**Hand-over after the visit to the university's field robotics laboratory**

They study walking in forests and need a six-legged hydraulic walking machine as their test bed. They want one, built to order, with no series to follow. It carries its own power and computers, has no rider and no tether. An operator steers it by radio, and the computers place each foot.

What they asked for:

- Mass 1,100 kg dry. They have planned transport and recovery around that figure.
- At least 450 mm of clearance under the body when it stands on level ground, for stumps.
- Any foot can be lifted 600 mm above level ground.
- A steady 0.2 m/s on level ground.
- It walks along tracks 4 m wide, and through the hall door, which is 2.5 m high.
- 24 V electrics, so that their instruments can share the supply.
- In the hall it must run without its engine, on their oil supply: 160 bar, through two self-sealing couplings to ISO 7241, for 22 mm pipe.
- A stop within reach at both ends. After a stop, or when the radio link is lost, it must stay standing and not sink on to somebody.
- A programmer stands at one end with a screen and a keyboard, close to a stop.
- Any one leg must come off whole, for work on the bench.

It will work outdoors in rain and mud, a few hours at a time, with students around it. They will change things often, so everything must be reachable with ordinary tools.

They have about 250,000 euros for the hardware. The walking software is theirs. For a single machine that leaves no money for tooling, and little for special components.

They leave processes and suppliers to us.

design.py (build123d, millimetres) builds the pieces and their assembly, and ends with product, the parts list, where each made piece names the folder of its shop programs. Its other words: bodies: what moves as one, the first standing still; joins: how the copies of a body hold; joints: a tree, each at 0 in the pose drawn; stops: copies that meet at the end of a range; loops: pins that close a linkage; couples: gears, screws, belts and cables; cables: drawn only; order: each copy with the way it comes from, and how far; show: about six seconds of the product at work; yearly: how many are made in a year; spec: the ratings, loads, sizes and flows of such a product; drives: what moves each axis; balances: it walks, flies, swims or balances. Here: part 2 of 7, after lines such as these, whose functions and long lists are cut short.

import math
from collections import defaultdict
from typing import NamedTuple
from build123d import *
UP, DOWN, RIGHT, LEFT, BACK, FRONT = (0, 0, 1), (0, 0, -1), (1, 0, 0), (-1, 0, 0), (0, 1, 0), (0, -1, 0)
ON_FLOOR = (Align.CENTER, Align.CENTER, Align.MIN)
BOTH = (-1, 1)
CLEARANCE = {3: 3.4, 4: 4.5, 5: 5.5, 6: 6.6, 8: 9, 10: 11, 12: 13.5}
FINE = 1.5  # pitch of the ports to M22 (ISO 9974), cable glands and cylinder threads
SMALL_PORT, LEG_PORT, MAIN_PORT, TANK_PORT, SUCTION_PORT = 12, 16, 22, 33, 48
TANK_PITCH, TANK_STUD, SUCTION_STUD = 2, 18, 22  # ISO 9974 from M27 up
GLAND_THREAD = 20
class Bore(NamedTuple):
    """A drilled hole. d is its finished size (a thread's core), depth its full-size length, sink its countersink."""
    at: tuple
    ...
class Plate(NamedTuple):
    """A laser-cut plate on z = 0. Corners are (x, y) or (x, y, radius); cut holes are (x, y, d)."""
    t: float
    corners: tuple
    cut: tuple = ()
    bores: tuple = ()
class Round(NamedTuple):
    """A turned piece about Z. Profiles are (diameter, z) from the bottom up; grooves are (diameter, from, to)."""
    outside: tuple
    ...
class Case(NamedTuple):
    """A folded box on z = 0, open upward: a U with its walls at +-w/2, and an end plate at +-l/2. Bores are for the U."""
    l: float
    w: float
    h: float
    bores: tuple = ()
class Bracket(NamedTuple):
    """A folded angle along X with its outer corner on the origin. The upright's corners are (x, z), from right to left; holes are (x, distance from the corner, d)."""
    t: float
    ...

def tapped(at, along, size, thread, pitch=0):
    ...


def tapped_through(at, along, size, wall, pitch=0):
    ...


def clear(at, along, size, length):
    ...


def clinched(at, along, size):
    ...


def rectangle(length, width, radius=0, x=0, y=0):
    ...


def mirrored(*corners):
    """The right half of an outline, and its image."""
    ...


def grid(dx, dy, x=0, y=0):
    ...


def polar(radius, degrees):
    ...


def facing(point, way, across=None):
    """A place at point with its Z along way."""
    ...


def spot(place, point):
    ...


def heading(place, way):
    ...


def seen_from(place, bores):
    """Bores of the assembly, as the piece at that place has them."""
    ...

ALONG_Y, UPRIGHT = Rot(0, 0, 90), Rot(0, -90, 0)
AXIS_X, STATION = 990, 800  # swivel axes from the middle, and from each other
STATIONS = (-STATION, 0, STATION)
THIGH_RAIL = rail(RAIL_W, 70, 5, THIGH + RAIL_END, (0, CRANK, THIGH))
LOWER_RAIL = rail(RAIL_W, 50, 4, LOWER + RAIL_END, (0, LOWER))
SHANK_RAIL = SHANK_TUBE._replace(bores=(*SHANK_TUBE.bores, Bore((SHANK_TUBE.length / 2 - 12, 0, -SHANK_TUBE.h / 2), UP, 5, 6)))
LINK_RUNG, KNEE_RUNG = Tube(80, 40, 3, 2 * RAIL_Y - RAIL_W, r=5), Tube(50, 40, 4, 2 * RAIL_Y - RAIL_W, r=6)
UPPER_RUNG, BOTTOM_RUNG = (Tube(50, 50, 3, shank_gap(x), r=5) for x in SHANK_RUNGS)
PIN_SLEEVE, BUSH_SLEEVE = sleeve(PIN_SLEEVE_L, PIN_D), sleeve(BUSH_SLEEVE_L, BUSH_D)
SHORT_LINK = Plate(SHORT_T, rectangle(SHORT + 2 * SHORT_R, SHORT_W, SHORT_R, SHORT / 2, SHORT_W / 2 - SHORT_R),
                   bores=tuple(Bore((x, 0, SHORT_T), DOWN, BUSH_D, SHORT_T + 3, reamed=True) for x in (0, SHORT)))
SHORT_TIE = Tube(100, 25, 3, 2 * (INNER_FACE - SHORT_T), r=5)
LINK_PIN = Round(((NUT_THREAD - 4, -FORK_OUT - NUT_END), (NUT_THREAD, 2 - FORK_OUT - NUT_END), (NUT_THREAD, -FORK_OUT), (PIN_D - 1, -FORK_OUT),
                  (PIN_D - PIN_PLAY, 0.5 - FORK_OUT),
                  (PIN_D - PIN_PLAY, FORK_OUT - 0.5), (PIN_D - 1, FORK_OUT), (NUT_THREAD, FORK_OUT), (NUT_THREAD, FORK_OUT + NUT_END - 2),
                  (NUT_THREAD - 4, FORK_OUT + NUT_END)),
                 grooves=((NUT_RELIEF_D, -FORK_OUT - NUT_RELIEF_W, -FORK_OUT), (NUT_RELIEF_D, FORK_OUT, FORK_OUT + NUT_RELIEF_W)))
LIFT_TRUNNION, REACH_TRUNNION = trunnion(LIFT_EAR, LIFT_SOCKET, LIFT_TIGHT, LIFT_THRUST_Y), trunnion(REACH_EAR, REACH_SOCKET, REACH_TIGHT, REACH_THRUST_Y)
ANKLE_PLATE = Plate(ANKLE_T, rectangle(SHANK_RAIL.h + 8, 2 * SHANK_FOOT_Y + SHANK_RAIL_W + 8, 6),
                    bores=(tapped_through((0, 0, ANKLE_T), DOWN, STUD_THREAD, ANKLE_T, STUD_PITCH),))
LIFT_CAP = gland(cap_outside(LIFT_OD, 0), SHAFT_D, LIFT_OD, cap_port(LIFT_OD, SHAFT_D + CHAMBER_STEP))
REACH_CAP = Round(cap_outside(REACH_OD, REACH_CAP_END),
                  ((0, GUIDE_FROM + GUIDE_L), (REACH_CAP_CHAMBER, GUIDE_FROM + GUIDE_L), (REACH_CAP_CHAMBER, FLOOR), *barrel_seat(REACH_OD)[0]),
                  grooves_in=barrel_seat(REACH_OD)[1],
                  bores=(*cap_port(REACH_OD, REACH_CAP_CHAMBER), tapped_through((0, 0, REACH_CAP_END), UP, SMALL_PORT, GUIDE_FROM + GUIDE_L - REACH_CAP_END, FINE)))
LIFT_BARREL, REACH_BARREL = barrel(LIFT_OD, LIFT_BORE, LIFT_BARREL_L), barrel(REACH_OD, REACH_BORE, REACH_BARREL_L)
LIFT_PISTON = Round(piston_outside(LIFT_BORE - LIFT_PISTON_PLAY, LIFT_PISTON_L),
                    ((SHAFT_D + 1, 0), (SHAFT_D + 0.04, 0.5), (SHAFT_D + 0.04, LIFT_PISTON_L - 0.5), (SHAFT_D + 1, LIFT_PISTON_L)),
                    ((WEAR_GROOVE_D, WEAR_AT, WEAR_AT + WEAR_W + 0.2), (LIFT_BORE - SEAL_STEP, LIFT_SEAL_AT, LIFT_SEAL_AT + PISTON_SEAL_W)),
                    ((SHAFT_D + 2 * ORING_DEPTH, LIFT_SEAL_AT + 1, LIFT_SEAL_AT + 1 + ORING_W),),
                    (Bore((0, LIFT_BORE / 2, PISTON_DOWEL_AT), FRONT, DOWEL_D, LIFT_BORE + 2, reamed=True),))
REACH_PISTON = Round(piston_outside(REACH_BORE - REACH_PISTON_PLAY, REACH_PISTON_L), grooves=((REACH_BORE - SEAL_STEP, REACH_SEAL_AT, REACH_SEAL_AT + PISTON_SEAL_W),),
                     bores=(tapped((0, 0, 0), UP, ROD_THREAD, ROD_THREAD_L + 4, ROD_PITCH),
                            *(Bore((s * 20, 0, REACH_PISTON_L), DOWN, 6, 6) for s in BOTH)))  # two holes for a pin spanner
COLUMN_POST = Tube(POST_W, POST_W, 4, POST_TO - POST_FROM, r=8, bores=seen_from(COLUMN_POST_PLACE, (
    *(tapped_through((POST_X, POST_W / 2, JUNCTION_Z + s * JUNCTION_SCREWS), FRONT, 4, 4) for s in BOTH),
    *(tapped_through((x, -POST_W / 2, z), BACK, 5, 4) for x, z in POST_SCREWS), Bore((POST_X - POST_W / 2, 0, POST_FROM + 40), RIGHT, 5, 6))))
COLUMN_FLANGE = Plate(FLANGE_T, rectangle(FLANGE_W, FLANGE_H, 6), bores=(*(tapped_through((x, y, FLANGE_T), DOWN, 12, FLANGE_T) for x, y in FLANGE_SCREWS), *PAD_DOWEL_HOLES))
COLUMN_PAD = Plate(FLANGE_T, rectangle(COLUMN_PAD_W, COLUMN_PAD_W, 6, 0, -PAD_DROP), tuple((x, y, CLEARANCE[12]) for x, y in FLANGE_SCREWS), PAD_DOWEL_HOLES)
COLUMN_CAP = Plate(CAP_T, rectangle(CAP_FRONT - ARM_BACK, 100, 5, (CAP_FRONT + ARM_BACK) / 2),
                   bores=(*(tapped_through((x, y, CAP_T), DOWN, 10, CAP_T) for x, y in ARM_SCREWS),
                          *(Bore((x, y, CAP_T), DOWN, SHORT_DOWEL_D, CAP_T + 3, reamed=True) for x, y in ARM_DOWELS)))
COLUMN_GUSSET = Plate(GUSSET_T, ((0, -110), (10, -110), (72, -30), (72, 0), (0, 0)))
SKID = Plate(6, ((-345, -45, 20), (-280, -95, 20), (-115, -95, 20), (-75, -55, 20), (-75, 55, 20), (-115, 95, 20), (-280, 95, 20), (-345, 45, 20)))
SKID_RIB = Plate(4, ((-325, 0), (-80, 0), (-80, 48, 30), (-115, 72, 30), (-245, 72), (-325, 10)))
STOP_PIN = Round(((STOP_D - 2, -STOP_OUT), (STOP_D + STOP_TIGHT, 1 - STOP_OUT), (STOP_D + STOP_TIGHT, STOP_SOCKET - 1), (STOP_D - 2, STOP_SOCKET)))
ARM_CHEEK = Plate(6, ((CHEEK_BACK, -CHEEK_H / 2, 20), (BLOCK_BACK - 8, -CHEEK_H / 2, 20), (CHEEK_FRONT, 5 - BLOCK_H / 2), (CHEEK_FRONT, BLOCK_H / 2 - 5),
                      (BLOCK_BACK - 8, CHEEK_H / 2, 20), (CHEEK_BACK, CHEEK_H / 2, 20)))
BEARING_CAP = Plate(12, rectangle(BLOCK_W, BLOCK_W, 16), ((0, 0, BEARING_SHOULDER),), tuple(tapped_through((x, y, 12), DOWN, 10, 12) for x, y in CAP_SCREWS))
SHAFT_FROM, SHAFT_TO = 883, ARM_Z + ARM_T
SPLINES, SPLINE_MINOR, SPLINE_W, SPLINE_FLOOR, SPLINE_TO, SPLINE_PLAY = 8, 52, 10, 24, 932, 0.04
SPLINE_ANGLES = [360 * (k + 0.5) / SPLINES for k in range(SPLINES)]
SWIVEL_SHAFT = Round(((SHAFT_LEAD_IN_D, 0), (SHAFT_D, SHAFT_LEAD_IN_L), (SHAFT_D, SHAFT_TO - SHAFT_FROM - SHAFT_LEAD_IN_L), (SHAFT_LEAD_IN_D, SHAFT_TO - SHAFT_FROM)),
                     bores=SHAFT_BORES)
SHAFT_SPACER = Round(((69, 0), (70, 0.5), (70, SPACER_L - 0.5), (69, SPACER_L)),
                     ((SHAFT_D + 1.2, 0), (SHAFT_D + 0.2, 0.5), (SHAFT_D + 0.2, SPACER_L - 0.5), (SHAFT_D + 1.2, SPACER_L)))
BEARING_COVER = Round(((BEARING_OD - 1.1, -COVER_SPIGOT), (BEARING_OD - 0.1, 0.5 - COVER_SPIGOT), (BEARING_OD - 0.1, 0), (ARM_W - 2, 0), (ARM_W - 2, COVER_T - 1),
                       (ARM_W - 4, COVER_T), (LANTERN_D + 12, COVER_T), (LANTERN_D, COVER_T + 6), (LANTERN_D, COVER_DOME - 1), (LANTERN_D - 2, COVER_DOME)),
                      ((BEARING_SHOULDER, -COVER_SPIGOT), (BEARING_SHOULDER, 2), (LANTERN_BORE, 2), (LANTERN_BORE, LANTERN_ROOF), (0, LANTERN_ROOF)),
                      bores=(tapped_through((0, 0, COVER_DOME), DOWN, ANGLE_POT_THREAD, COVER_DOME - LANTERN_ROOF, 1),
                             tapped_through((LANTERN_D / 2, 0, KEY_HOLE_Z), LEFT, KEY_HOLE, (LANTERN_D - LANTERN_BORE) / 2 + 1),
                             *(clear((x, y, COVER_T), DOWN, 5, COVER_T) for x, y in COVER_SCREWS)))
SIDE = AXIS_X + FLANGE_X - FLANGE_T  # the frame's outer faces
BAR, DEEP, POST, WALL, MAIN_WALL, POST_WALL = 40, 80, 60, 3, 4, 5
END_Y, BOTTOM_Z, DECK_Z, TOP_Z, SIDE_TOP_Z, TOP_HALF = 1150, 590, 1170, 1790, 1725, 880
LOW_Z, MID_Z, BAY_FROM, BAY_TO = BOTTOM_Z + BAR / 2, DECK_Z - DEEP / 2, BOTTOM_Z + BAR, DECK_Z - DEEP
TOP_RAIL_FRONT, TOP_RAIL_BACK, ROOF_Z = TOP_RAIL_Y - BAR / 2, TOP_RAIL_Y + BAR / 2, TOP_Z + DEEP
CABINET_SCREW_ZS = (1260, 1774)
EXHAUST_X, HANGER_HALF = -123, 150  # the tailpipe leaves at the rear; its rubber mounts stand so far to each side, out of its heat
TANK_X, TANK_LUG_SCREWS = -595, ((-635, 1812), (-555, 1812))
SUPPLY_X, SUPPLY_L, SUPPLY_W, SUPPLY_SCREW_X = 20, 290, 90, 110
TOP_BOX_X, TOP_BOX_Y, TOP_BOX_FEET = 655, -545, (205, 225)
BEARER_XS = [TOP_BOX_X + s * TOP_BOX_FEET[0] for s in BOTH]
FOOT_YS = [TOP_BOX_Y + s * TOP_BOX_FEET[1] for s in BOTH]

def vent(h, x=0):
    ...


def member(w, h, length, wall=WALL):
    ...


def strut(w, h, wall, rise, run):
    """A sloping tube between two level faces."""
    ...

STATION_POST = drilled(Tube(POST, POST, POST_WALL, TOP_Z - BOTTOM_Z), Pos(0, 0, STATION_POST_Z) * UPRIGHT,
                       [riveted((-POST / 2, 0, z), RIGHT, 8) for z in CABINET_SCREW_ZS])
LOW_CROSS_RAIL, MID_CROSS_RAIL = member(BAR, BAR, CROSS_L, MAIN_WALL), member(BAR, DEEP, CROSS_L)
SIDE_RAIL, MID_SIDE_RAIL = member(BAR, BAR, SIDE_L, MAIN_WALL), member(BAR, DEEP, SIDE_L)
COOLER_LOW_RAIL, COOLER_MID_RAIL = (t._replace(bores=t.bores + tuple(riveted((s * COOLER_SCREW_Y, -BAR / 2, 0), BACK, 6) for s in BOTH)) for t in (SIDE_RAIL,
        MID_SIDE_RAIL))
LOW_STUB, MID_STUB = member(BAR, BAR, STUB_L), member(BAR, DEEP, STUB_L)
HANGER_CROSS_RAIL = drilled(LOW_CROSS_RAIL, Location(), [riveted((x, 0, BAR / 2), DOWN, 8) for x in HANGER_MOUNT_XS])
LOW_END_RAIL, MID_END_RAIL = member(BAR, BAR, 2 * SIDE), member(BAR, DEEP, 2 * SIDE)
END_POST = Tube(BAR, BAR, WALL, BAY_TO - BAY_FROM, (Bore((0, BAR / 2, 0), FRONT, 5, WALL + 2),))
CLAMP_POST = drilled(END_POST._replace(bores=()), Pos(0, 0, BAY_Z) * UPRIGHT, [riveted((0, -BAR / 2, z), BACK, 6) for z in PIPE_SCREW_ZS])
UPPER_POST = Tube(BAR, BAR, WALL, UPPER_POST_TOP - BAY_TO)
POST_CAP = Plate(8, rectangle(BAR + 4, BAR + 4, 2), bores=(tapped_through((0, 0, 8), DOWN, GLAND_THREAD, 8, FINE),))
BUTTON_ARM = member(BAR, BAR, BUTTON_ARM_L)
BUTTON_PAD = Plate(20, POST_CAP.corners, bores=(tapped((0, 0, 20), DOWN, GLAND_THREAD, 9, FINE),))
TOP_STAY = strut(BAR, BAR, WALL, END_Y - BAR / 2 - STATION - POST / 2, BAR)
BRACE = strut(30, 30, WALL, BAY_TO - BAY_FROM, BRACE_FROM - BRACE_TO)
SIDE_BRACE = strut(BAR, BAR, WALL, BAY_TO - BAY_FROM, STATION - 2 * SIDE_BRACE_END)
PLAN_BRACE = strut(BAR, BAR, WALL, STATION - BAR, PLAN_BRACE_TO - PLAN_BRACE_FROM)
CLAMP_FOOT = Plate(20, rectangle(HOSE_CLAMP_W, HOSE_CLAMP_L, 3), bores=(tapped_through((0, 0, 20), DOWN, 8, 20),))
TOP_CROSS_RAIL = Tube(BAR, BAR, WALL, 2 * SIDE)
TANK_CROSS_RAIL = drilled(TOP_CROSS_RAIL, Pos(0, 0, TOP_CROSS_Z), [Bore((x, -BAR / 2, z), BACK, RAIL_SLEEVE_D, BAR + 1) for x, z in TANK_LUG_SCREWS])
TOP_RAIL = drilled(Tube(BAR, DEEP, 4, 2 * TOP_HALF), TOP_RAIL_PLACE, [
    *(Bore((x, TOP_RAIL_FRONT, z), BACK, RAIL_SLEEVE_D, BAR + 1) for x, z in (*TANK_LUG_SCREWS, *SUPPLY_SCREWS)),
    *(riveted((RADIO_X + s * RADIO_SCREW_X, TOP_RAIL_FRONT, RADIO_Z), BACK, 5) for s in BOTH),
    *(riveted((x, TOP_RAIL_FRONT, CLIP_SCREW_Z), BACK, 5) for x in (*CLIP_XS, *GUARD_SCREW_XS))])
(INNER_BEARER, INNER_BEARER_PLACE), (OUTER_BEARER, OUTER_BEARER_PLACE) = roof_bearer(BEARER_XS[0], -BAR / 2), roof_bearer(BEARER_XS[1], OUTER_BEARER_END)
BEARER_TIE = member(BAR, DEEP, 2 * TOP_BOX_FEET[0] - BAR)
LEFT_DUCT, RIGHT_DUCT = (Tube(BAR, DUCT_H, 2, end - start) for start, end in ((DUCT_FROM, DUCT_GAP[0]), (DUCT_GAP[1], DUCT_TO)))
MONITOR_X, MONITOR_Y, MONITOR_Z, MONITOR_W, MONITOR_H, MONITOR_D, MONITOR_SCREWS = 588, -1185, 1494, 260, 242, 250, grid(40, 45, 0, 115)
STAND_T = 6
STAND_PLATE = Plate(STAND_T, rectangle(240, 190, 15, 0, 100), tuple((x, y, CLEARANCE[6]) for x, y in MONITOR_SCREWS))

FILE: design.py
STAND_RISE, STAND_STRUTS = MONITOR_Z - STAND_T - DECK_Z, ((612, 505), (650, 695))  # x at the foot and at the top
LEFT_STAND_STRUT, RIGHT_STAND_STRUT = (strut(BAR, h, wall, STAND_RISE, abs(top - foot)) for (foot, top), h, wall in zip(STAND_STRUTS, (BAR, 20), (WALL, 2)))
SHELF_X, SHELF_L, SHELF_W, SHELF_H, SHELF_T, SHELF_SLOPE, SHELF_Z = 400, 600, 184, 24, 2, 12, 1186
SHELF_PLACE = Pos(SHELF_X, -END_Y - BAR / 2 - 8, SHELF_Z) * Rot(SHELF_SLOPE, 0, 0) * Pos(0, -SHELF_W / 2, 0) * Rot(180, 0, 0)
SHELF_BRACKET_XS, SHELF_BRACKET_T, SHELF_BAR_Y, SHELF_BAR_Z = (160, 535), 10, -1322, 1098
SHELF_SCREWS = [(x - SHELF_X, y) for x in SHELF_BRACKET_XS for y in (-55, 55)]
SHELF_BRACKET_HOLES = [(-35 * k, 25, 14) for k in (1, 2, 3)]
SHELF_BRACKET_PLACE = facing((-SHELF_BRACKET_T / 2, 0, 0), RIGHT, BACK)  # its x and y are the machine's y and z


def shelf_bracket():
    back, front = (spot(SHELF_PLACE, (0, s * (SHELF_W / 2 - 12), SHELF_T))[1:] for s in BOTH)
    face, low = -END_Y - BAR / 2, SHELF_BAR_Z - BAR / 2 - 4
    corners = ((face, BAY_TO + 4), (face, SHELF_Z - 36), (back[0], SHELF_Z - 36), back, front, (front[0], low), (front[0] + 50, low))
    holes = [tapped(spot(SHELF_PLACE, (-SHELF_X, y, SHELF_T)), heading(SHELF_PLACE, UP), 5, 12) for y in (-55, 55)]
    shift = Pos(0, face, BAY_TO) * SHELF_BRACKET_PLACE
    return Plate(SHELF_BRACKET_T, tuple((round(y - face, 2), round(z - BAY_TO, 2)) for y, z in corners), tuple(SHELF_BRACKET_HOLES), seen_from(shift, holes)), shift


SHELF_BRACKET, SHELF_BRACKET_AT = shelf_bracket()
SHELF_BAR = member(BAR, BAR, SHELF_BRACKET_XS[1] - SHELF_BRACKET_XS[0] - SHELF_BRACKET_T)._replace(bores=vent(BAR, -100))
SHELF_STRUT_X = 385
SHELF_STRUT = strut(BAR, 30, WALL, SHELF_BAR_Z - BAR / 2 - BAY_FROM, -END_Y - SHELF_BAR_Y)

# ---------------------------------------------------------------- boxes

CASE_T, LID_T, LID_H, GASKET_T, GASKET_GAP, GASKET_W, LID_SCREW_DROP = 3, 2, 30, 6, 4, 10, 15
LID_GAP = 0.75  # all round, for two folded widths of +-0.5 and four coats of paint
PAD_D, PAD_T, MOUNT_D, MOUNT_H, MOUNT_STUD = 30, 6, 40, 30, 23


def lid_screws(case):
    """On the walls, as (x, side)."""
    count = 2 if case.l < 800 else 4
    return [((case.l - 90) * (k / (count - 1) - 0.5), s) for k in range(count) for s in BOTH]


def lid_holes(box):
    return tuple(clinched((x, s * box.w / 2, box.h - LID_SCREW_DROP), (0, -s, 0), 5) for x, s in lid_screws(box))


def case(l, w, h, place, bores=()):
    return Case(l, w, h, lid_holes(Case(l, w, h)) + seen_from(place, bores))


def end_place(box, s):
    """An end plate inside the U: its x runs across the box and its y up, with z outward."""
    return facing((s * (box.l / 2 - CASE_T), 0, 0), (s, 0, 0), (0, s, 0))


def end_plate(box, place=Location(), s=1, bores=()):
    half = box.w / 2 - CASE_T
    return Plate(CASE_T, ((-half, CASE_T, CASE_T), (half, CASE_T, CASE_T), (half, box.h), (-half, box.h)), bores=seen_from(place * end_place(box, s), bores))


def gland_hole(at, out):
    return Bore(at, tuple(-v for v in out), GLAND_THREAD + 0.5, CASE_T + 1)


# Battery cabinet: front and sides folded from one sheet
BATTERY_X, BATTERY_FRONT, BATTERY_Y, BATTERY_L, BATTERY_W, BATTERY_H = 360, -1125, -1005, 242, 175, 190
BATTERY_FLOOR, BATTERY_MOUTH = BAY_FROM + PAD_T, Case(250, 620, 448)
BATTERY_MOUTH_PLACE = Pos(BATTERY_X, BATTERY_FRONT + BATTERY_MOUTH.l / 2, BATTERY_FLOOR) * ALONG_Y
BATTERY_PLACE = facing((BATTERY_X, BATTERY_FRONT, BATTERY_FLOOR + BATTERY_MOUTH.h / 2), BACK, UP)
BATTERY_FEET, BATTERY_TIES, MASTER_SWITCH = grid(285, 95, BATTERY_X, BATTERY_Y), [BATTERY_X + s * 257 for s in BOTH], (584, BATTERY_FRONT, 1006)
BATTERY_GLANDS = [((BATTERY_X + s * BATTERY_MOUTH.w / 2, y, z), (s, 0, 0)) for s, y, z in ((-1, -947, 900), (1, -1093, 860))]  # minus, plus
CHARGER_SOCKET, INSTRUMENT_SOCKET, PANEL_SOCKET_SCREW = (450, BATTERY_FRONT, 985), (520, BATTERY_FRONT, 985), 42  # beside the master switch
PANEL_SOCKET_SCREWS = [(x, z + s * PANEL_SOCKET_SCREW) for x, _, z in (CHARGER_SOCKET, INSTRUMENT_SOCKET) for s in BOTH]
BATTERY_CASE = Case(BATTERY_MOUTH.h, BATTERY_MOUTH.w, BATTERY_MOUTH.l,
                    seen_from(BATTERY_PLACE, [gland_hole(MASTER_SWITCH, FRONT), *(gland_hole(*g) for g in BATTERY_GLANDS),
                                               *(Bore(at, BACK, 24, CASE_T + 1) for at in (CHARGER_SOCKET, INSTRUMENT_SOCKET)),
                                               *(clinched((x, BATTERY_FRONT, z), BACK, 5) for x, z in PANEL_SOCKET_SCREWS)])
                    + seen_from(BATTERY_MOUTH_PLACE.inverse() * BATTERY_PLACE, lid_holes(BATTERY_MOUTH)))
BATTERY_VENTS = tuple((s * 170, 40 * k, 20) for s in BOTH for k in (-1, 0, 1))  # 9 cm2 low and high, for the charging gas
BATTERY_CASE_BACK = Plate(CASE_T, rectangle(BATTERY_CASE.l - CASE_T, BATTERY_CASE.w - 2 * CASE_T, 0, CASE_T / 2), BATTERY_VENTS)
BATTERY_CASE_FLOOR = end_plate(BATTERY_CASE, BATTERY_PLACE, -1,
                               [*(clinched((x, y, BATTERY_FLOOR), UP, 6) for x, y in BATTERY_FEET),
                                *(clear((x, BATTERY_Y, BATTERY_FLOOR), UP, 8, CASE_T) for x in BATTERY_TIES)])
BATTERY_PLAY, BATTERY_TIE_L = 0.4, 210  # round the largest battery that its standard allows
BATTERY_XS = [BATTERY_X + s * (BATTERY_L + BATTERY_PLAY) / 2 for s in BOTH]
BATTERY_TRAY = Plate(10, rectangle(540, BATTERY_W + 25, 8), bores=tuple(tapped_through((x - BATTERY_X, 0, 10), DOWN, 8, 10) for x in BATTERY_TIES))
BATTERY_WINDOW = rectangle(2 * BATTERY_L + 3 * BATTERY_PLAY, BATTERY_W + 2 * BATTERY_PLAY, 5)
BATTERY_CLAMP = Plate(8, rectangle(540, 25, 4), tuple((x - BATTERY_X, 0, CLEARANCE[8]) for x in BATTERY_TIES))
BEARER_FROM, BEARER_TO, BATTERY_EARTH = -END_Y + BAR / 2, -STATION - BAR / 2, (BATTERY_FEET[0][0], -847)
FLOOR_BEARER = Plate(10, rectangle(30, BEARER_TO - BEARER_FROM, 0, 0, (BEARER_FROM + BEARER_TO) / 2 - BATTERY_Y),
                     tuple((0, y - BATTERY_Y, CLEARANCE[6]) for _, y in BATTERY_FEET[:2]),
                     (tapped_through((0, BATTERY_EARTH[1] - BATTERY_Y, 10), DOWN, 6, 10),))

# Relay box on the deck, with its door to the front, and the converter box on it
DECK_T, RELAY_X, RELAY_BACK, RELAY_L, RELAY_W, RELAY_D = 8, -235, -888, 222, 460, 260
RELAY_FLOOR = DECK_Z + DECK_T + PAD_T
RELAY_TOP = RELAY_FLOOR + RELAY_L
RELAY_PLACE = facing((RELAY_X, RELAY_BACK, RELAY_FLOOR + RELAY_L / 2), FRONT, UP)
RELAY_FEET = grid(175, 85, RELAY_X, -1020)
CONVERTER_X, CONVERTER_Y, CONVERTER_FLOOR = -270, -935, RELAY_TOP + PAD_T
CONVERTER_FEET = grid(130, 85, CONVERTER_X, -1020)
RELAY_UNITS = {"Fuse box": -370, "Start relay": -289, "Safety relay": -235, "Pressure relay": -174, "Contactor": -100}  # x of each
UNIT_SCREW = 55  # above and below each unit
PANEL_X, PANEL_Y, PANEL_Z, PANEL_T = RELAY_X + RELAY_W / 2, -1005, RELAY_FLOOR + RELAY_L / 2, 3
PANEL_SCREWS, PANEL_GLANDS = grid(98, 95, PANEL_Y, PANEL_Z), ((-975, 1365), (-1012, 1262), (-1060, 1225), (-1065, 1320), (-1018, 1318), (-1010, 1215))
START_SWITCH = (-1055, 1372)  # the engine's key
PANEL_HOLES = (*PANEL_GLANDS, START_SWITCH)
RELAY_GLANDS = [((RELAY_X - RELAY_W / 2, y, z), LEFT) for y, z in ((-1090, 1300), (-1020, 1300), (-950, 1300), (-1050, 1355), (-1055, 1245), (-1000, 1360))]
RELAY_CASE = case(RELAY_L, RELAY_W, RELAY_D, RELAY_PLACE, [
    *(clinched((x, RELAY_BACK, PANEL_Z + s * UNIT_SCREW), FRONT, 5) for x in RELAY_UNITS.values() for s in BOTH),
    *(clinched((PANEL_X, y, z), LEFT, 5) for y, z in PANEL_SCREWS), *(Bore((PANEL_X, y, z), LEFT, 36, CASE_T + 1) for y, z in PANEL_HOLES),
                                                           *(gland_hole(*g) for g in RELAY_GLANDS)])
RELAY_CASE_FLOOR = end_plate(RELAY_CASE, RELAY_PLACE, -1, [clinched((x, y, RELAY_FLOOR), UP, 6) for x, y in RELAY_FEET])
RELAY_CASE_TOP = end_plate(RELAY_CASE, RELAY_PLACE, 1, [clinched((x, y, RELAY_TOP), DOWN, 6) for x, y in CONVERTER_FEET])
CONNECTOR_PANEL = Plate(PANEL_T, rectangle(218, 214, 4), tuple((y - PANEL_Y, z - PANEL_Z, CLEARANCE[5]) for y, z in PANEL_SCREWS),
                        tuple(gland_hole((y - PANEL_Y, z - PANEL_Z, PANEL_T), UP) for y, z in PANEL_HOLES))
FILTERS, FILTER_SCREW = {"pressure": (-320, -1030), "return": (-180, -940)}, 28  # they hang under the deck
DECK_X, DECK_Y, DECK_EARTHS = -255, (-END_Y - STATION) / 2, ((-420, -845), (-75, -845))
DECK = Plate(DECK_T, rectangle(430, END_Y - STATION + 24, 5), (*((x - DECK_X, y - DECK_Y, CLEARANCE[6]) for x, y in RELAY_FEET),
                                                               *((x + s * FILTER_SCREW - DECK_X, y - DECK_Y, CLEARANCE[8]) for x, y in FILTERS.values() for s in BOTH)),
             tuple(tapped_through((x - DECK_X, y - DECK_Y, DECK_T), DOWN, 6, DECK_T) for x, y in DECK_EARTHS))
CONVERTER_PLACE, CONVERTER_YS, CONVERTER_SCREW, CONVERTER_L = Pos(CONVERTER_X, CONVERTER_Y, CONVERTER_FLOOR), (-1020, -820), 92, 335
TERMINAL_Y, TERMINAL_SCREW = -920, 48
CONVERTER_SCREWS = [(CONVERTER_X + s * half, y) for half, y in (*((CONVERTER_SCREW, y) for y in CONVERTER_YS), (TERMINAL_SCREW, TERMINAL_Y)) for s in BOTH]
CONVERTER_CASE = case(CONVERTER_L, 430, 240, CONVERTER_PLACE, [*(clear((x, y, CONVERTER_FLOOR), UP, 6, CASE_T) for x, y in CONVERTER_FEET),
                                                               *(clinched((x, y, CONVERTER_FLOOR), UP, 5) for x, y in CONVERTER_SCREWS)])
CONVERTER_GLANDS = [((CONVERTER_X - CONVERTER_L / 2, y, z), LEFT) for y, z in ((-1080, 1560), (-1040, 1600), (-938, 1520))]  # valve rail, logic feed, dump valve
CONVERTER_CASE_END, CONVERTER_GLAND_END = end_plate(CONVERTER_CASE), end_plate(CONVERTER_CASE, CONVERTER_PLACE, -1, [gland_hole(*g) for g in CONVERTER_GLANDS])
CONDUIT_AT, CONDUIT_THREAD, CONDUIT_D, CONDUIT_CORES = (5, 5), 50, 42, grid(8, 8)  # on the lid
# On the relay box's door, from its middle: a handle, and three breathers against condensation
DOOR_HANDLE, DOOR_HANDLE_SCREW, DOOR_BREATHERS, BREATHER_THREAD = (70, 92), 55, ((-205, -48), (125, -68), (-135, 85)), 12

# Top box: body computer, inclinometers
TOP_BOX_FLOOR, TOP_BOX_L = ROOF_Z + MOUNT_H, 470
TOP_BOX_PLACE = Pos(TOP_BOX_X, TOP_BOX_Y, TOP_BOX_FLOOR)
COMPUTER_SCREW, INCLINOMETER_SCREW = 68, 28
BODY_COMPUTER, INCLINOMETERS = (TOP_BOX_X - 40, -650), (((TOP_BOX_X - 80, -420), 0), ((TOP_BOX_X + 60, -420), 90))
INCLINOMETER_SCREWS = [(x + s * polar(INCLINOMETER_SCREW, a)[0], y + s * polar(INCLINOMETER_SCREW, a)[1]) for (x, y), a in INCLINOMETERS for s in BOTH]
TOP_BOX_SCREWS = (*INCLINOMETER_SCREWS, *((BODY_COMPUTER[0] + s * COMPUTER_SCREW, BODY_COMPUTER[1]) for s in BOTH))
TOP_CASE = case(TOP_BOX_L, 570, 168, TOP_BOX_PLACE, [*(clear((x, y, TOP_BOX_FLOOR), UP, 8, CASE_T) for x in BEARER_XS for y in FOOT_YS),
                                                     *(clinched((x, y, TOP_BOX_FLOOR), UP, 4) for x, y in TOP_BOX_SCREWS)])
TOP_SOCKET, SOCKET_SCREW = (TOP_BOX_X + TOP_BOX_L / 2, -660, 1968), 62
TOP_CASE_LEFT_END = end_plate(TOP_CASE)
TOP_CASE_RIGHT_END = end_plate(TOP_CASE, TOP_BOX_PLACE, 1,
                               [Bore(TOP_SOCKET, LEFT, 24, CASE_T + 1), *(clinched((TOP_SOCKET[0], TOP_SOCKET[1] + s * SOCKET_SCREW, TOP_SOCKET[2]), LEFT,
                                       5) for s in BOTH)])

# Computer cabinet along the right side: six leg computers, each over its interface board, behind three lids that open outward between the legs
CABINET_X, CABINET_Y, CABINET_Z, CABINET_L, CABINET_W, CABINET_D = SIDE - POST, -255, 1517, 1310, 484, 185
CABINET_BACK = CABINET_X - CABINET_D
CABINET_PLACE = facing((CABINET_BACK, CABINET_Y, CABINET_Z), RIGHT, BACK)
WINDOW_YS, WINDOW_Z, WINDOW_L, WINDOW_H, WINDOW_LAP, WINDOW_GASKET_T, WINDOW_GAP = (-585, -225, 210), 1490, 316, 370, 18, 3, 2
WINDOW_SCREWS = [(i * (WINDOW_L + WINDOW_LAP) / 2, j * (WINDOW_H + WINDOW_LAP) / 2) for i in (-1, 0, 1) for j in (-1, 0, 1) if i or j]
BAY_YS, BOARD_Z, LEG_COMPUTER_Z, LOOM_X = [y + s * 77 for y in WINDOW_YS for s in BOTH], 1385, 1612, 600
BOARD_L, BOARD_W, BOARD_T, BOARD_SCREWS, STANDOFF_D, STANDOFF_L = 120, 100, 1.6, grid(55, 45), 4.2, 12
VIDEO_GLAND = (525, -865)
CABINET_GLANDS = [((x, y, CABINET_Z - CABINET_W / 2), DOWN) for x, y in (*((LOOM_X, y) for y in BAY_YS), VIDEO_GLAND)]
CABINET_FEEDS = [((x, y, CABINET_Z + CABINET_W / 2), UP) for x, y in ((640, -720), (627, -680), (614, -640), (600, BAY_YS[1] - 30))]
CABINET_FUSES, CABINET_FUSES_Z = WINDOW_YS[1], 1496
BOARD_FACE, LOOM_PLUG, SUPPLY_PLUG, COMPUTER_PLUG = CABINET_BACK + STANDOFF_L + BOARD_T, (0, -42), (-52, 20), (10, 42)  # the plugs' places on the board
COMPUTER_CASE = Case(CABINET_L, CABINET_W, CABINET_D - CASE_T, seen_from(CABINET_PLACE, [
    *(gland_hole(*g) for g in CABINET_GLANDS + CABINET_FEEDS),
    *(Bore((CABINET_BACK, y + u, BOARD_Z + v), RIGHT, STANDOFF_D, CASE_T + 1) for y in BAY_YS for u, v in BOARD_SCREWS),
    *(clinched((CABINET_BACK, CABINET_FUSES + s * UNIT_SCREW, CABINET_FUSES_Z), RIGHT, 5) for s in BOTH),
    *(clinched((CABINET_BACK, y + s * COMPUTER_SCREW, LEG_COMPUTER_Z), RIGHT, 4) for y in BAY_YS for s in BOTH)]))
COMPUTER_CASE_END = end_plate(COMPUTER_CASE)


def cabinet_front():
    """The front plate, with an ear above and below for each of two posts."""
    x, y, ear = (CABINET_L - CASE_T) / 2, (CABINET_W - CASE_T) / 2, CABINET_SCREW_ZS[1] - CABINET_Z + 14
    posts = [station - CABINET_Y for station in STATIONS[:2]]
    lower = [(-x, -y), *(corner for u in posts for corner in ((u - 25, -y), (u - 25, -ear, 8), (u + 25, -ear, 8), (u + 25, -y))), (x, -y)]
    return Plate(CASE_T, (*lower, *((u, -v, *r) for u, v, *r in reversed(lower))), tuple((u, z - CABINET_Z, CLEARANCE[8]) for u in posts for z in CABINET_SCREW_ZS),
                 tuple(clinched((y + u - CABINET_Y, WINDOW_Z + v - CABINET_Z, 0), UP, 5) for y in WINDOW_YS for u, v in WINDOW_SCREWS))


COMPUTER_CASE_FRONT = cabinet_front()
COMPUTER_WINDOWS = [rectangle(WINDOW_L, WINDOW_H, 6, y - CABINET_Y, WINDOW_Z - CABINET_Z) for y in WINDOW_YS]
COMPUTER_LID = Plate(LID_T, rectangle(WINDOW_L + 2 * WINDOW_LAP, WINDOW_H + 2 * WINDOW_LAP, 8), tuple((u, v, CLEARANCE[5]) for u, v in WINDOW_SCREWS))
COMPUTER_GASKET, COMPUTER_GASKET_WINDOW = COMPUTER_LID._replace(t=WINDOW_GASKET_T), rectangle(WINDOW_L, WINDOW_H, 6)

# ---------------------------------------------------------------- tanks

TANK_INSIDE, TANK_TOP, TANK_W, TANK_H, TANK_FROM, TANK_TO, LUG_T = -535, 1765, 120, 395, -822, 450, 6
TANK_PLACE = facing((TANK_INSIDE, (TANK_FROM + TANK_TO) / 2, TANK_TOP - TANK_H / 2), LEFT, BACK)
BOSS_D, BOSS_SPIGOT, SMALL_BOSS_D, SMALL_BOSS_SPIGOT, BOSS_H = 50, 42, 25, 19, 14
DRAIN_BOSS = (TANK_INSIDE, 90, 1600)  # for the pump's leak oil
TANK_FLOOR, RETURN_Y = TANK_TOP - TANK_H, -640
TANK_BOSSES = {"filler": ((TANK_X, 330, TANK_TOP), UP), "sump": ((TANK_X, 130, TANK_FLOOR), DOWN), "return": ((TANK_X, RETURN_Y, TANK_FLOOR), DOWN),
               "level": ((TANK_INSIDE, 400, TANK_TOP - 70), RIGHT)}
SUCTION_AT, SUCTION_BOSS_D, SUCTION_SPIGOT, SUCTION_BOSS_H = (TANK_INSIDE, 350, 1435), 65, 58, SUCTION_STUD - CASE_T + 1  # level with the pump's inlet
OIL_TANK = Case(TANK_TO - TANK_FROM, TANK_H, TANK_W - CASE_T, seen_from(TANK_PLACE, [
    *(Bore(at, tuple(-v for v in out), BOSS_SPIGOT, CASE_T + 1, flat=True) for at, out in TANK_BOSSES.values()),
    Bore(DRAIN_BOSS, LEFT, SMALL_BOSS_SPIGOT, CASE_T + 1), Bore(SUCTION_AT, LEFT, SUCTION_SPIGOT, CASE_T + 1, flat=True)]))
# A baffle stands on the floor between return and suction, with a notch to drain by, and a cleaning hatch in the outer side reaches both halves
HATCH_X, HATCH_D, HATCH_OPENING, HATCH_RING_T, HATCH_GASKET_T, HATCH_GAP, HATCH_COVER_T = -70, 220, 170, 15, 3, 2.4, 6
HATCH_SCREWS = [polar((HATCH_D + HATCH_OPENING) / 4, 45 * k) for k in range(8)]
HATCH_THREADS = [tapped((x, y, HATCH_RING_T), DOWN, 6, 9.5) for x, y in HATCH_SCREWS]
HATCH_HOLES = [clear((x, y, 0), UP, 6, HATCH_COVER_T) for x, y in HATCH_SCREWS]
OIL_TANK_END, OIL_TANK_SIDE = end_plate(OIL_TANK), Plate(CASE_T, rectangle(OIL_TANK.l - CASE_T, TANK_H - CASE_T, 2), ((HATCH_X, 0, HATCH_OPENING),))
BAFFLE_FOOT, BAFFLE_TOP, BAFFLE_NOTCH = CASE_T - TANK_H / 2, 60, 20
TANK_BAFFLE = Plate(CASE_T, ((BAFFLE_FOOT + BAFFLE_NOTCH, CASE_T), (BAFFLE_TOP, CASE_T), (BAFFLE_TOP, OIL_TANK.h), (BAFFLE_FOOT, OIL_TANK.h),
                             (BAFFLE_FOOT, CASE_T + BAFFLE_NOTCH)))
DEFLECTOR_L, DEFLECTOR_RISE = 100, 40  # a plate from wall to wall over the return port turns its jet along the floor
RETURN_DEFLECTOR = Plate(CASE_T, rectangle(TANK_W - 2 * CASE_T, DEFLECTOR_L))


def boss(d, spigot, thread, high=BOSS_H):
    return Round(((spigot - 1.3, -CASE_T), (spigot - 0.3, 0.5 - CASE_T), (spigot - 0.3, 0), (d, 0), (d, high - 1), (d - 2, high)),
                 ((thread, -CASE_T), (thread, high)))


TANK_BOSS, SMALL_BOSS = boss(BOSS_D, BOSS_SPIGOT, TANK_PORT), boss(SMALL_BOSS_D, SMALL_BOSS_SPIGOT, SMALL_PORT)
SUCTION_BOSS = boss(SUCTION_BOSS_D, SUCTION_SPIGOT, SUCTION_PORT, SUCTION_BOSS_H)
TANK_LUG = Plate(LUG_T, ((-55, 0), (55, 0), (55, 63, 10), (-55, 63, 10)), tuple((x - TANK_X, z - TANK_TOP, CLEARANCE[8]) for x, z in TANK_LUG_SCREWS))

# The fuel tank's section, from its top inner corner: a flat top and side, a sloping floor, and a rolled belly about BELLY
FUEL_T, FUEL_FRONT, FUEL_SIDE_H, FUEL_FLOOR_ANGLE, BELLY, BELLY_R = 2, -1150, 345, 50, (388, -190), 566
FUEL_L = TOP_RAIL_FRONT - LUG_T - FUEL_FRONT - FUEL_T
FUEL_FILLER, FUEL_TAP = (-70, 110), (-96, -422)  # on the top, and on the rear plate


BED_X, BED_W, BED_L, BED_H, BED_T = 135, 330, STATION + 24, 85, 4
BED_Y = -STATION / 2
ENGINE_AT = (BED_X - 10, -760, DECK_Z + BED_H + MOUNT_H + 80)  # the crankshaft's front end
# Two mounts stand under the engine's nose and two under the bell housing; the pack's centre of mass, 385 behind the crank's end, puts a third on the front pair
MOUNT_X, FRONT_MOUNT_Y, REAR_MOUNT_Y, ENGINE_FOOT_Z, ENGINE_FOOT_T = 115, 40, 560, -80, 10
PACK_MOUNTS = [(s * MOUNT_X, y) for y in (FRONT_MOUNT_Y, REAR_MOUNT_Y) for s in BOTH]
GEARBOX_END, OUTPUT_RISE, BELL_SCREWS = 510, 70, [polar(104, a) for a in (45, 135, 225, 315)]
EXHAUST_AT, EXHAUST_SCREW = (-130, 220, 110), 42
SILENCER_OUTLET = (EXHAUST_X - ENGINE_AT[0] - EXHAUST_AT[0], 290, -405)  # from the silencer's flange to the floor of its socket
FLEX_AT, FLEX_L, FLEX_D = tuple(a + b + c for a, b, c in zip(ENGINE_AT, EXHAUST_AT, SILENCER_OUTLET)), 205, 56  # a braided joint takes the engine's rocking
TAILPIPE_AT = (*FLEX_AT[:2], FLEX_AT[2] - FLEX_L)
TAILPIPE_D, TAILPIPE_WALL, TAILPIPE_R, TAILPIPE_Z, TAILPIPE_END, TAILPIPE_SOCKET = 40, 1.5, 120, 700, 1240, 40
TAILPIPE_DROP, TAILPIPE_RUN = TAILPIPE_AT[2] - TAILPIPE_Z, TAILPIPE_END - TAILPIPE_AT[1]
HANGER_Z, HANGER_HOLE_Y = BAY_FROM + MOUNT_H, 26
HANGER_RISE = TAILPIPE_Z - HANGER_Z
EXHAUST_HANGER = Bracket(3, 2 * HANGER_HOLE_Y - 4, mirrored((HANGER_HALF + MOUNT_D / 2, 20), (30, HANGER_RISE + 32, 40)),
                         tuple((s * HANGER_HALF, HANGER_HOLE_Y, CLEARANCE[8]) for s in BOTH), ((0, HANGER_RISE, TAILPIPE_D + 0.4),))
BELL_L, BELL_D, BELL_FLANGE_D, BELL_FLANGE, BELL_PILOT, PUMP_PILOT, PUMP_SCREW = 112, 176, 232, 12, 160, 101.6, 73  # pump flange SAE B
BELL_HOUSING = Round(((BELL_FLANGE_D - 2, 0), (BELL_FLANGE_D, 1), (BELL_FLANGE_D, BELL_FLANGE - 1), (BELL_FLANGE_D - 2, BELL_FLANGE), (BELL_D, BELL_FLANGE),
                      (BELL_D, BELL_L - 2), (BELL_D - 4, BELL_L)),
                     ((BELL_PILOT + 2, 0), (BELL_PILOT, 1), (BELL_PILOT, BELL_L - 22), (PUMP_PILOT, BELL_L - 22), (PUMP_PILOT, BELL_L - 1), (PUMP_PILOT + 2, BELL_L)),
                     bores=(*(clear((x, y, BELL_FLANGE), DOWN, 8, BELL_FLANGE) for x, y in BELL_SCREWS),
                            *(tapped_through((s * PUMP_SCREW, 0, BELL_L), DOWN, 12, 22) for s in BOTH)))
BELL_FOOT_Y, BELL_AXIS = GEARBOX_END + BELL_FLANGE, OUTPUT_RISE - ENGINE_FOOT_Z  # the foot hangs on the flange's two lower screws, and is notched round the bell
BELL_FOOT = Bracket(5, REAR_MOUNT_Y - BELL_FOOT_Y + 22, mirrored((MOUNT_X + 22, 30), (92, 92, 8), (69, 92), (0, 23, BELL_D / 2 + 2)),
                    tuple((x, y - BELL_FOOT_Y, CLEARANCE[8]) for x, y in PACK_MOUNTS[2:]), tuple((x, BELL_AXIS + z, CLEARANCE[8]) for x, z in BELL_SCREWS if z < 0))
ENGINE_SHAFT_D, PUMP_SHAFT_D, JAW_FROM, JAW_L, JAW_D = 25, 22.2, 10, 90, 65
ENGINE_KEY, PUMP_KEY, JAW_HUB = 8, 6.35, 35
PUMP_FLANGE, PUMP_L = 14, 210

# Supply block, from the middle of its front face's lower edge: pressure gallery above, tank gallery below
SUPPLY_GALLERY_Y, SUPPLY_P_Z, SUPPLY_T_Z = 52, 58, 22
SUPPLY_PORT_XS, ACCUMULATOR_XS, CARTRIDGE_XS, ACCUMULATOR_D, ACCUMULATOR_H = [40 * (k - 2.5) for k in range(6)], (-82, 82), (-40, 40), 100, 292
# The dump valve's seat is blind, and a drilled throttle joins it to the pressure gallery: the accumulators empty no faster than the cooler bears
MAIN_RELIEF_NOSE_L, DUMP_NOSE_L, DUMP_THROTTLE_D = 46, 40, 4.5
DUMP_SEAT = DUMP_NOSE_L + 1
DUMP_THROTTLE = Bore((CARTRIDGE_XS[1], SUPPLY_GALLERY_Y, DUMP_SEAT), UP, DUMP_THROTTLE_D, 10)

SUPPLY_BORES = (
    *(tapped((s * SUPPLY_L / 2, SUPPLY_GALLERY_Y, z), (-s, 0, 0), MAIN_PORT, 16, FINE)._replace(depth=SUPPLY_L / 2 + 2) for s in BOTH for z in (SUPPLY_P_Z, SUPPLY_T_Z)),
    *(tapped((x, SUPPLY_W, z), FRONT, LEG_PORT, 14, FINE)._replace(depth=SUPPLY_W - SUPPLY_GALLERY_Y - 3) for x in SUPPLY_PORT_XS for z in (SUPPLY_P_Z, SUPPLY_T_Z)),
    *(tapped((x, SUPPLY_GALLERY_Y, DEEP), DOWN, MAIN_PORT, 13, FINE) for x in ACCUMULATOR_XS),
    *(b for x, seat in zip(CARTRIDGE_XS, (SUPPLY_P_Z, DUMP_SEAT))
      for b in (tapped((x, SUPPLY_GALLERY_Y, 0), UP, MAIN_PORT, 13, FINE)._replace(depth=SUPPLY_T_Z + 9), Bore((x, SUPPLY_GALLERY_Y, 0), UP, 14, seat, reamed=True))),
    *(tapped((s * SUPPLY_SCREW_X, 0, DEEP / 2), BACK, 8, 22) for s in BOTH))
PIPE_FROM, PIPE_KNEE, PIPE_R, PIPE_IN, PIPE_DROP, PIPE_TAIL, COUPLER_L = -365, 90, 50, 120, 30, 95, 150
PIPE_ROLL = 20  # the tails lean forward, so that a hand gets round the couplings


# ================================================================ features

def drill(bores):
    """Sinks the holes into the part that is being built; a twist drill leaves its point."""
    for b in bores:
        steps = [(b.tap / 2, -1), (b.tap / 2, b.thread), (b.d / 2, b.thread)] if b.tap else [(b.d / 2, -1)]
        if b.sink:
            steps = [(b.sink / 2 + 1, -1), (b.d / 2, (b.sink - b.d) / 2)]
        tip = b.depth + (0 if b.flat else 0.3 * b.d)
        plane = Plane(origin=b.at, z_dir=b.along)
        with BuildSketch(Plane(origin=b.at, x_dir=plane.x_dir, z_dir=-plane.y_dir)) as half:
            Polygon((0, -1), *steps, (b.d / 2, b.depth), (0, tip), align=None)
        revolve(half.sketch, Axis(b.at, b.along), mode=Mode.SUBTRACT)


def outline(corners, plane=Plane.XY):
    """A polygon; a third number rounds that corner."""
    with BuildSketch(plane) as sketch:
        Polygon(*(c[:2] for c in corners), align=None)
        for x, y, radius in (c for c in corners if len(c) > 2 and c[2]):
            fillet(sketch.vertices().sort_by_distance((x, y, 0))[0], radius)
    return sketch.sketch


def half_section(outside, inside=(), grooves=(), grooves_in=()):
    """The section of a round piece, beside the Z axis."""
    with BuildSketch(Plane.XZ) as sketch:
        for profile, mode in ((outside, Mode.ADD), (inside, Mode.SUBTRACT)):
            if profile:
                Polygon(*dict.fromkeys([(0, profile[0][1]), *((d / 2, z) for d, z in profile), (0, profile[-1][1])]), align=None, mode=mode)
        for bands, width in ((grooves, 100), (grooves_in, None)):
            for d, z0, z1 in bands:
                with Locations((d / 2 if width else 0, z0)):
                    Rectangle(width or d / 2, z1 - z0, align=Align.MIN, mode=Mode.SUBTRACT)
    return sketch.sketch


def turned(piece):
    with BuildPart() as part:
        revolve(half_section(*piece[:4]), Axis.Z)
        drill(piece.bores)
    return part.part


def sawn(tube):
    lean = math.tan(math.radians(tube.slant))
    with BuildPart() as part:
        with BuildSketch(Plane.YZ):
            for inset, mode in ((0, Mode.ADD), (tube.wall, Mode.SUBTRACT)):
                if tube.r > inset:
                    RectangleRounded(tube.w - 2 * inset, tube.h - 2 * inset, tube.r - inset, mode=mode)
                else:
                    Rectangle(tube.w - 2 * inset, tube.h - 2 * inset, mode=mode)
        extrude(amount=tube.length / 2 + abs(lean) * tube.h, both=True)
        for s in BOTH if lean else ():
            split(bisect_by=Plane(origin=(s * tube.length / 2, 0, 0), z_dir=(-s, 0, s * lean)))
        drill(tube.bores)
    return part.part


def cut(plate):
    with BuildPart() as part:
        extrude(outline(plate.corners), plate.t, dir=UP)
        for x, y, d in plate.cut:
            with Locations((x, y)):
                Cylinder(d / 2, plate.t, align=ON_FLOOR, mode=Mode.SUBTRACT)
        drill(plate.bores)
    return part.part


def windowed(plate, windows):
    with BuildPart() as part:
        add(cut(plate))
        for corners in windows:
            extrude(outline(corners), plate.t, dir=UP, mode=Mode.SUBTRACT)
    return part.part


def channel(w, h, t, plane):
    """The section of a folded U, w wide and h high outside; the inner radius is one thickness."""
    return outline(((-w / 2, h), (-w / 2, 0, 2 * t), (w / 2, 0, 2 * t), (w / 2, h), (w / 2 - t, h), (w / 2 - t, t, t), (t - w / 2, t, t), (t - w / 2, h)), plane)


def angle(a, b, t, plane):
    """The section of a folded angle with its corner at the origin, a along x and b along y."""
    return outline(((0, 0, 2 * t), (a, 0), (a, t), (t, t, t), (t, b), (0, b)), plane)


def bent(bracket):
    half, high = bracket.upright[0][0], max(corner[1] for corner in bracket.upright)
    with BuildPart() as part:
        extrude(angle(bracket.base, high, bracket.t, Plane.YZ), half, both=True)
        extrude(outline(((-half, 0), (half, 0), *bracket.upright), Plane.XZ), bracket.base, both=True, mode=Mode.INTERSECT)
        drill([Bore((x, y, 0), UP, d, bracket.t + 1, flat=True) for x, y, d in bracket.base_holes])
        drill([Bore((x, 0, z), BACK, d, bracket.t + 1, flat=True) for x, z, d in bracket.upright_holes])
    return part.part


def folded(box):
    with BuildPart() as part:
        extrude(channel(box.w, box.h, CASE_T, Plane.YZ), box.l / 2, both=True)
        drill(box.bores)
    return part.part


def tray(size, t):
    """A base with four flanges; the corners are left open."""
    with BuildPart() as part:
        extrude(channel(size.w, size.h, t, Plane.YZ), size.l / 2 - 2.5 * t, both=True)
        extrude(channel(size.l, size.h, t, Plane.XZ), size.w / 2 - 2.5 * t, both=True)
        drill(size.bores)
    return part.part


def lid_for(box, *bores):
    w, z = box.w + 2 * (LID_T + LID_GAP), LID_T + GASKET_GAP + LID_SCREW_DROP
    return Case(box.l + 2 * (LID_T + LID_GAP), w, LID_H, (*(clear((x, s * w / 2, z), (0, -s, 0), 5, LID_T) for x, s in lid_screws(box)), *bores))


def gasket(box):
    with BuildPart() as part:
        with BuildSketch():
            RectangleRounded(box.l, box.w, 3)
            RectangleRounded(box.l - 2 * GASKET_W, box.w - 2 * GASKET_W, 3, mode=Mode.SUBTRACT)
        extrude(amount=GASKET_T)
    return part.part


BATTERY_LID, TOP_LID = (lid_for(box) for box in (BATTERY_MOUTH, TOP_CASE))
DOOR_HANDLE_SCREWS = [(DOOR_HANDLE[0] + s * DOOR_HANDLE_SCREW, DOOR_HANDLE[1]) for s in BOTH]
RELAY_DOOR = lid_for(RELAY_CASE, *(clear((z, x, 0), UP, 5, LID_T) for x, z in DOOR_HANDLE_SCREWS),
                     *(Bore((z, x, 0), UP, BREATHER_THREAD + 0.5, LID_T + 1) for x, z in DOOR_BREATHERS))
CONVERTER_LID = lid_for(CONVERTER_CASE, Bore((CONDUIT_AT[0], -CONDUIT_AT[1], 0), UP, CONDUIT_THREAD + 0.5, LID_T + 1, flat=True))
KEYBOARD_AT, KEYBOARD_L, KEYBOARD_W, KEYBOARD_FOOT = (-60, -10), 440, 160, 4  # its feet lift it over the shelf's screws
SHELF = Case(SHELF_L, SHELF_W, SHELF_H, (*(clear((x, y, 0), UP, 5, SHELF_T) for x, y in SHELF_SCREWS),
                                         Bore((140 - SHELF_X, -80, 0), UP, 12, SHELF_T + 1)))  # for the keyboard's cable
ENGINE_BED_PLACE = Pos(BED_X, BED_Y, DECK_Z + BED_H) * Rot(180, 0, 0)
ENGINE_BED = Case(BED_W, BED_L, BED_H, seen_from(ENGINE_BED_PLACE, [clear((ENGINE_AT[0] + x, ENGINE_AT[1] + y, DECK_Z + BED_H), DOWN, 8, BED_T) for x, y in PACK_MOUNTS]))


# ================================================================ made pieces

# ---------------------------------------------------------------- links

def make_thigh_rail():
    return sawn(THIGH_RAIL)


def make_lower_rail():
    return sawn(LOWER_RAIL)


def make_shank_rail():
    return sawn(SHANK_RAIL)


def make_link_rung():
    return sawn(LINK_RUNG)


def make_knee_rung():
    return sawn(KNEE_RUNG)


def make_short_link():
    return cut(SHORT_LINK)


def make_short_link_tie():
    return sawn(SHORT_TIE)


def make_upper_rung():
    return sawn(UPPER_RUNG)


def make_bottom_rung():
    return sawn(BOTTOM_RUNG)


def make_pin_sleeve():
    return turned(PIN_SLEEVE)


def make_bush_sleeve():
    return turned(BUSH_SLEEVE)


def make_ankle_plate():
    return cut(ANKLE_PLATE)


def make_link_pin():
    return turned(LINK_PIN)


def make_lift_trunnion():
    return turned(LIFT_TRUNNION)


def make_reach_trunnion():
    return turned(REACH_TRUNNION)


# ---------------------------------------------------------------- cylinders and swivel shaft

def make_swivel_shaft():
    with BuildPart() as part:
        revolve(half_section(SWIVEL_SHAFT.outside), Axis.Z)
        for turn in SPLINE_ANGLES:  # a gap on each side of the tooth, with the cutter's round end
            with BuildSketch(Plane(origin=(*polar(SPLINE_FLOOR, turn), 0), x_dir=UP, z_dir=(*polar(1, turn), 0))) as gaps:
                with Locations(*((0, s * SPLINE_W) for s in BOTH)):
                    SlotCenterToCenter(2 * (SPLINE_TO - SHAFT_FROM), SPLINE_W)
            extrude(gaps.sketch, SPLINE_W, mode=Mode.SUBTRACT)
        drill(SWIVEL_SHAFT.bores)
    return part.part


def make_shaft_spacer():
    return turned(SHAFT_SPACER)


def make_lift_barrel():
    return turned(LIFT_BARREL)


def make_lift_cap():
    return turned(LIFT_CAP)


def make_lift_piston():
    return turned(LIFT_PISTON)


def make_reach_barrel():
    return turned(REACH_BARREL)


def make_reach_cap():
    return turned(REACH_CAP)


def make_reach_piston():
    return turned(REACH_PISTON)


def make_bearing_cover():
    return turned(BEARING_COVER)


# ---------------------------------------------------------------- column

def make_column_post():
    return sawn(COLUMN_POST)


def make_arm_cheek():
    return cut(ARM_CHEEK)


def make_stop_pin():
    return turned(STOP_PIN)


def make_column_flange():
    return cut(COLUMN_FLANGE)


def make_column_cap():
    return cut(COLUMN_CAP)


def make_column_gusset():
    return cut(COLUMN_GUSSET)


def make_skid():
    return cut(SKID)


def make_skid_rib():
    return cut(SKID_RIB)


def make_bearing_cap():
    return cut(BEARING_CAP)


# ---------------------------------------------------------------- frame

def make_station_post():
    return sawn(STATION_POST)


def make_low_cross_rail():
    return sawn(LOW_CROSS_RAIL)


def make_hanger_cross_rail():
    return sawn(HANGER_CROSS_RAIL)


def make_mid_cross_rail():
    return sawn(MID_CROSS_RAIL)


def make_brace():
    return sawn(BRACE)


def make_side_brace():
    return sawn(SIDE_BRACE)


def make_plan_brace():
    return sawn(PLAN_BRACE)


def make_side_rail():
    return sawn(SIDE_RAIL)


def make_mid_side_rail():
    return sawn(MID_SIDE_RAIL)


def make_cooler_low_rail():
    return sawn(COOLER_LOW_RAIL)


def make_cooler_mid_rail():
    return sawn(COOLER_MID_RAIL)


def make_low_stub():
    return sawn(LOW_STUB)


def make_mid_stub():
    return sawn(MID_STUB)


def make_low_end_rail():
    return sawn(LOW_END_RAIL)


def make_mid_end_rail():
    return sawn(MID_END_RAIL)


def make_end_post():
    return sawn(END_POST)


def make_clamp_post():
    return sawn(CLAMP_POST)


def make_upper_post():
    return sawn(UPPER_POST)


def make_top_stay():
    return sawn(TOP_STAY)


def make_top_rail():
    return sawn(TOP_RAIL)


def make_top_cross_rail():
    return sawn(TOP_CROSS_RAIL)


def make_tank_cross_rail():
    return sawn(TANK_CROSS_RAIL)


def make_inner_bearer():
    return sawn(INNER_BEARER)


def make_outer_bearer():
    return sawn(OUTER_BEARER)


def make_bearer_tie():
    return sawn(BEARER_TIE)


def make_left_duct():
    return sawn(LEFT_DUCT)


def make_right_duct():
    return sawn(RIGHT_DUCT)


def make_left_stand_strut():
    return sawn(LEFT_STAND_STRUT)


def make_right_stand_strut():
    return sawn(RIGHT_STAND_STRUT)


def make_shelf_bar():
    return sawn(SHELF_BAR)


def make_shelf_strut():
    return sawn(SHELF_STRUT)


def make_column_pad():
    return cut(COLUMN_PAD)


def make_clamp_foot():
    return cut(CLAMP_FOOT)


def make_post_cap():
    return cut(POST_CAP)


def make_button_arm():
    return sawn(BUTTON_ARM)


def make_button_pad():
    return cut(BUTTON_PAD)


def make_stand_plate():
    return cut(STAND_PLATE)


def make_shelf_bracket():
    return cut(SHELF_BRACKET)


def make_floor_bearer():
    return cut(FLOOR_BEARER)


def make_deck():
    return cut(DECK)


# ---------------------------------------------------------------- boxes and tanks

def make_battery_case():
    return folded(BATTERY_CASE)


def make_relay_case():
    return folded(RELAY_CASE)


def make_converter_case():
    return folded(CONVERTER_CASE)


def make_top_case():
    return folded(TOP_CASE)


def make_computer_case():
    return folded(COMPUTER_CASE)


def make_oil_tank():
    return folded(OIL_TANK)


def make_battery_case_back():
    return cut(BATTERY_CASE_BACK)


def make_battery_case_floor():
    return cut(BATTERY_CASE_FLOOR)


def make_battery_clamp():
    return cut(BATTERY_CLAMP)


def make_relay_case_top():
    return cut(RELAY_CASE_TOP)


def make_relay_case_floor():
    return cut(RELAY_CASE_FLOOR)


def make_connector_panel():
    return cut(CONNECTOR_PANEL)


def make_converter_case_end():
    return cut(CONVERTER_CASE_END)


def make_converter_gland_end():
    return cut(CONVERTER_GLAND_END)


def make_top_case_left_end():
    return cut(TOP_CASE_LEFT_END)


def make_top_case_right_end():
    return cut(TOP_CASE_RIGHT_END)


def make_computer_case_end():
    return cut(COMPUTER_CASE_END)


def make_oil_tank_end():
    return cut(OIL_TANK_END)


def make_oil_tank_side():
    return cut(OIL_TANK_SIDE)


def make_tank_lug():
    return cut(TANK_LUG)


def make_tank_boss():
    return turned(TANK_BOSS)


def make_suction_boss():
    return turned(SUCTION_BOSS)


def make_tank_baffle():
    return cut(TANK_BAFFLE)


def make_return_deflector():
    return cut(RETURN_DEFLECTOR)


def make_exhaust_hanger():
    return bent(EXHAUST_HANGER)


def make_bell_foot():
    return bent(BELL_FOOT)


def make_small_boss():
    return turned(SMALL_BOSS)


def make_bell_housing():
    return turned(BELL_HOUSING)


def make_battery_lid():
    return tray(BATTERY_LID, LID_T)


def make_relay_door():
    return tray(RELAY_DOOR, LID_T)
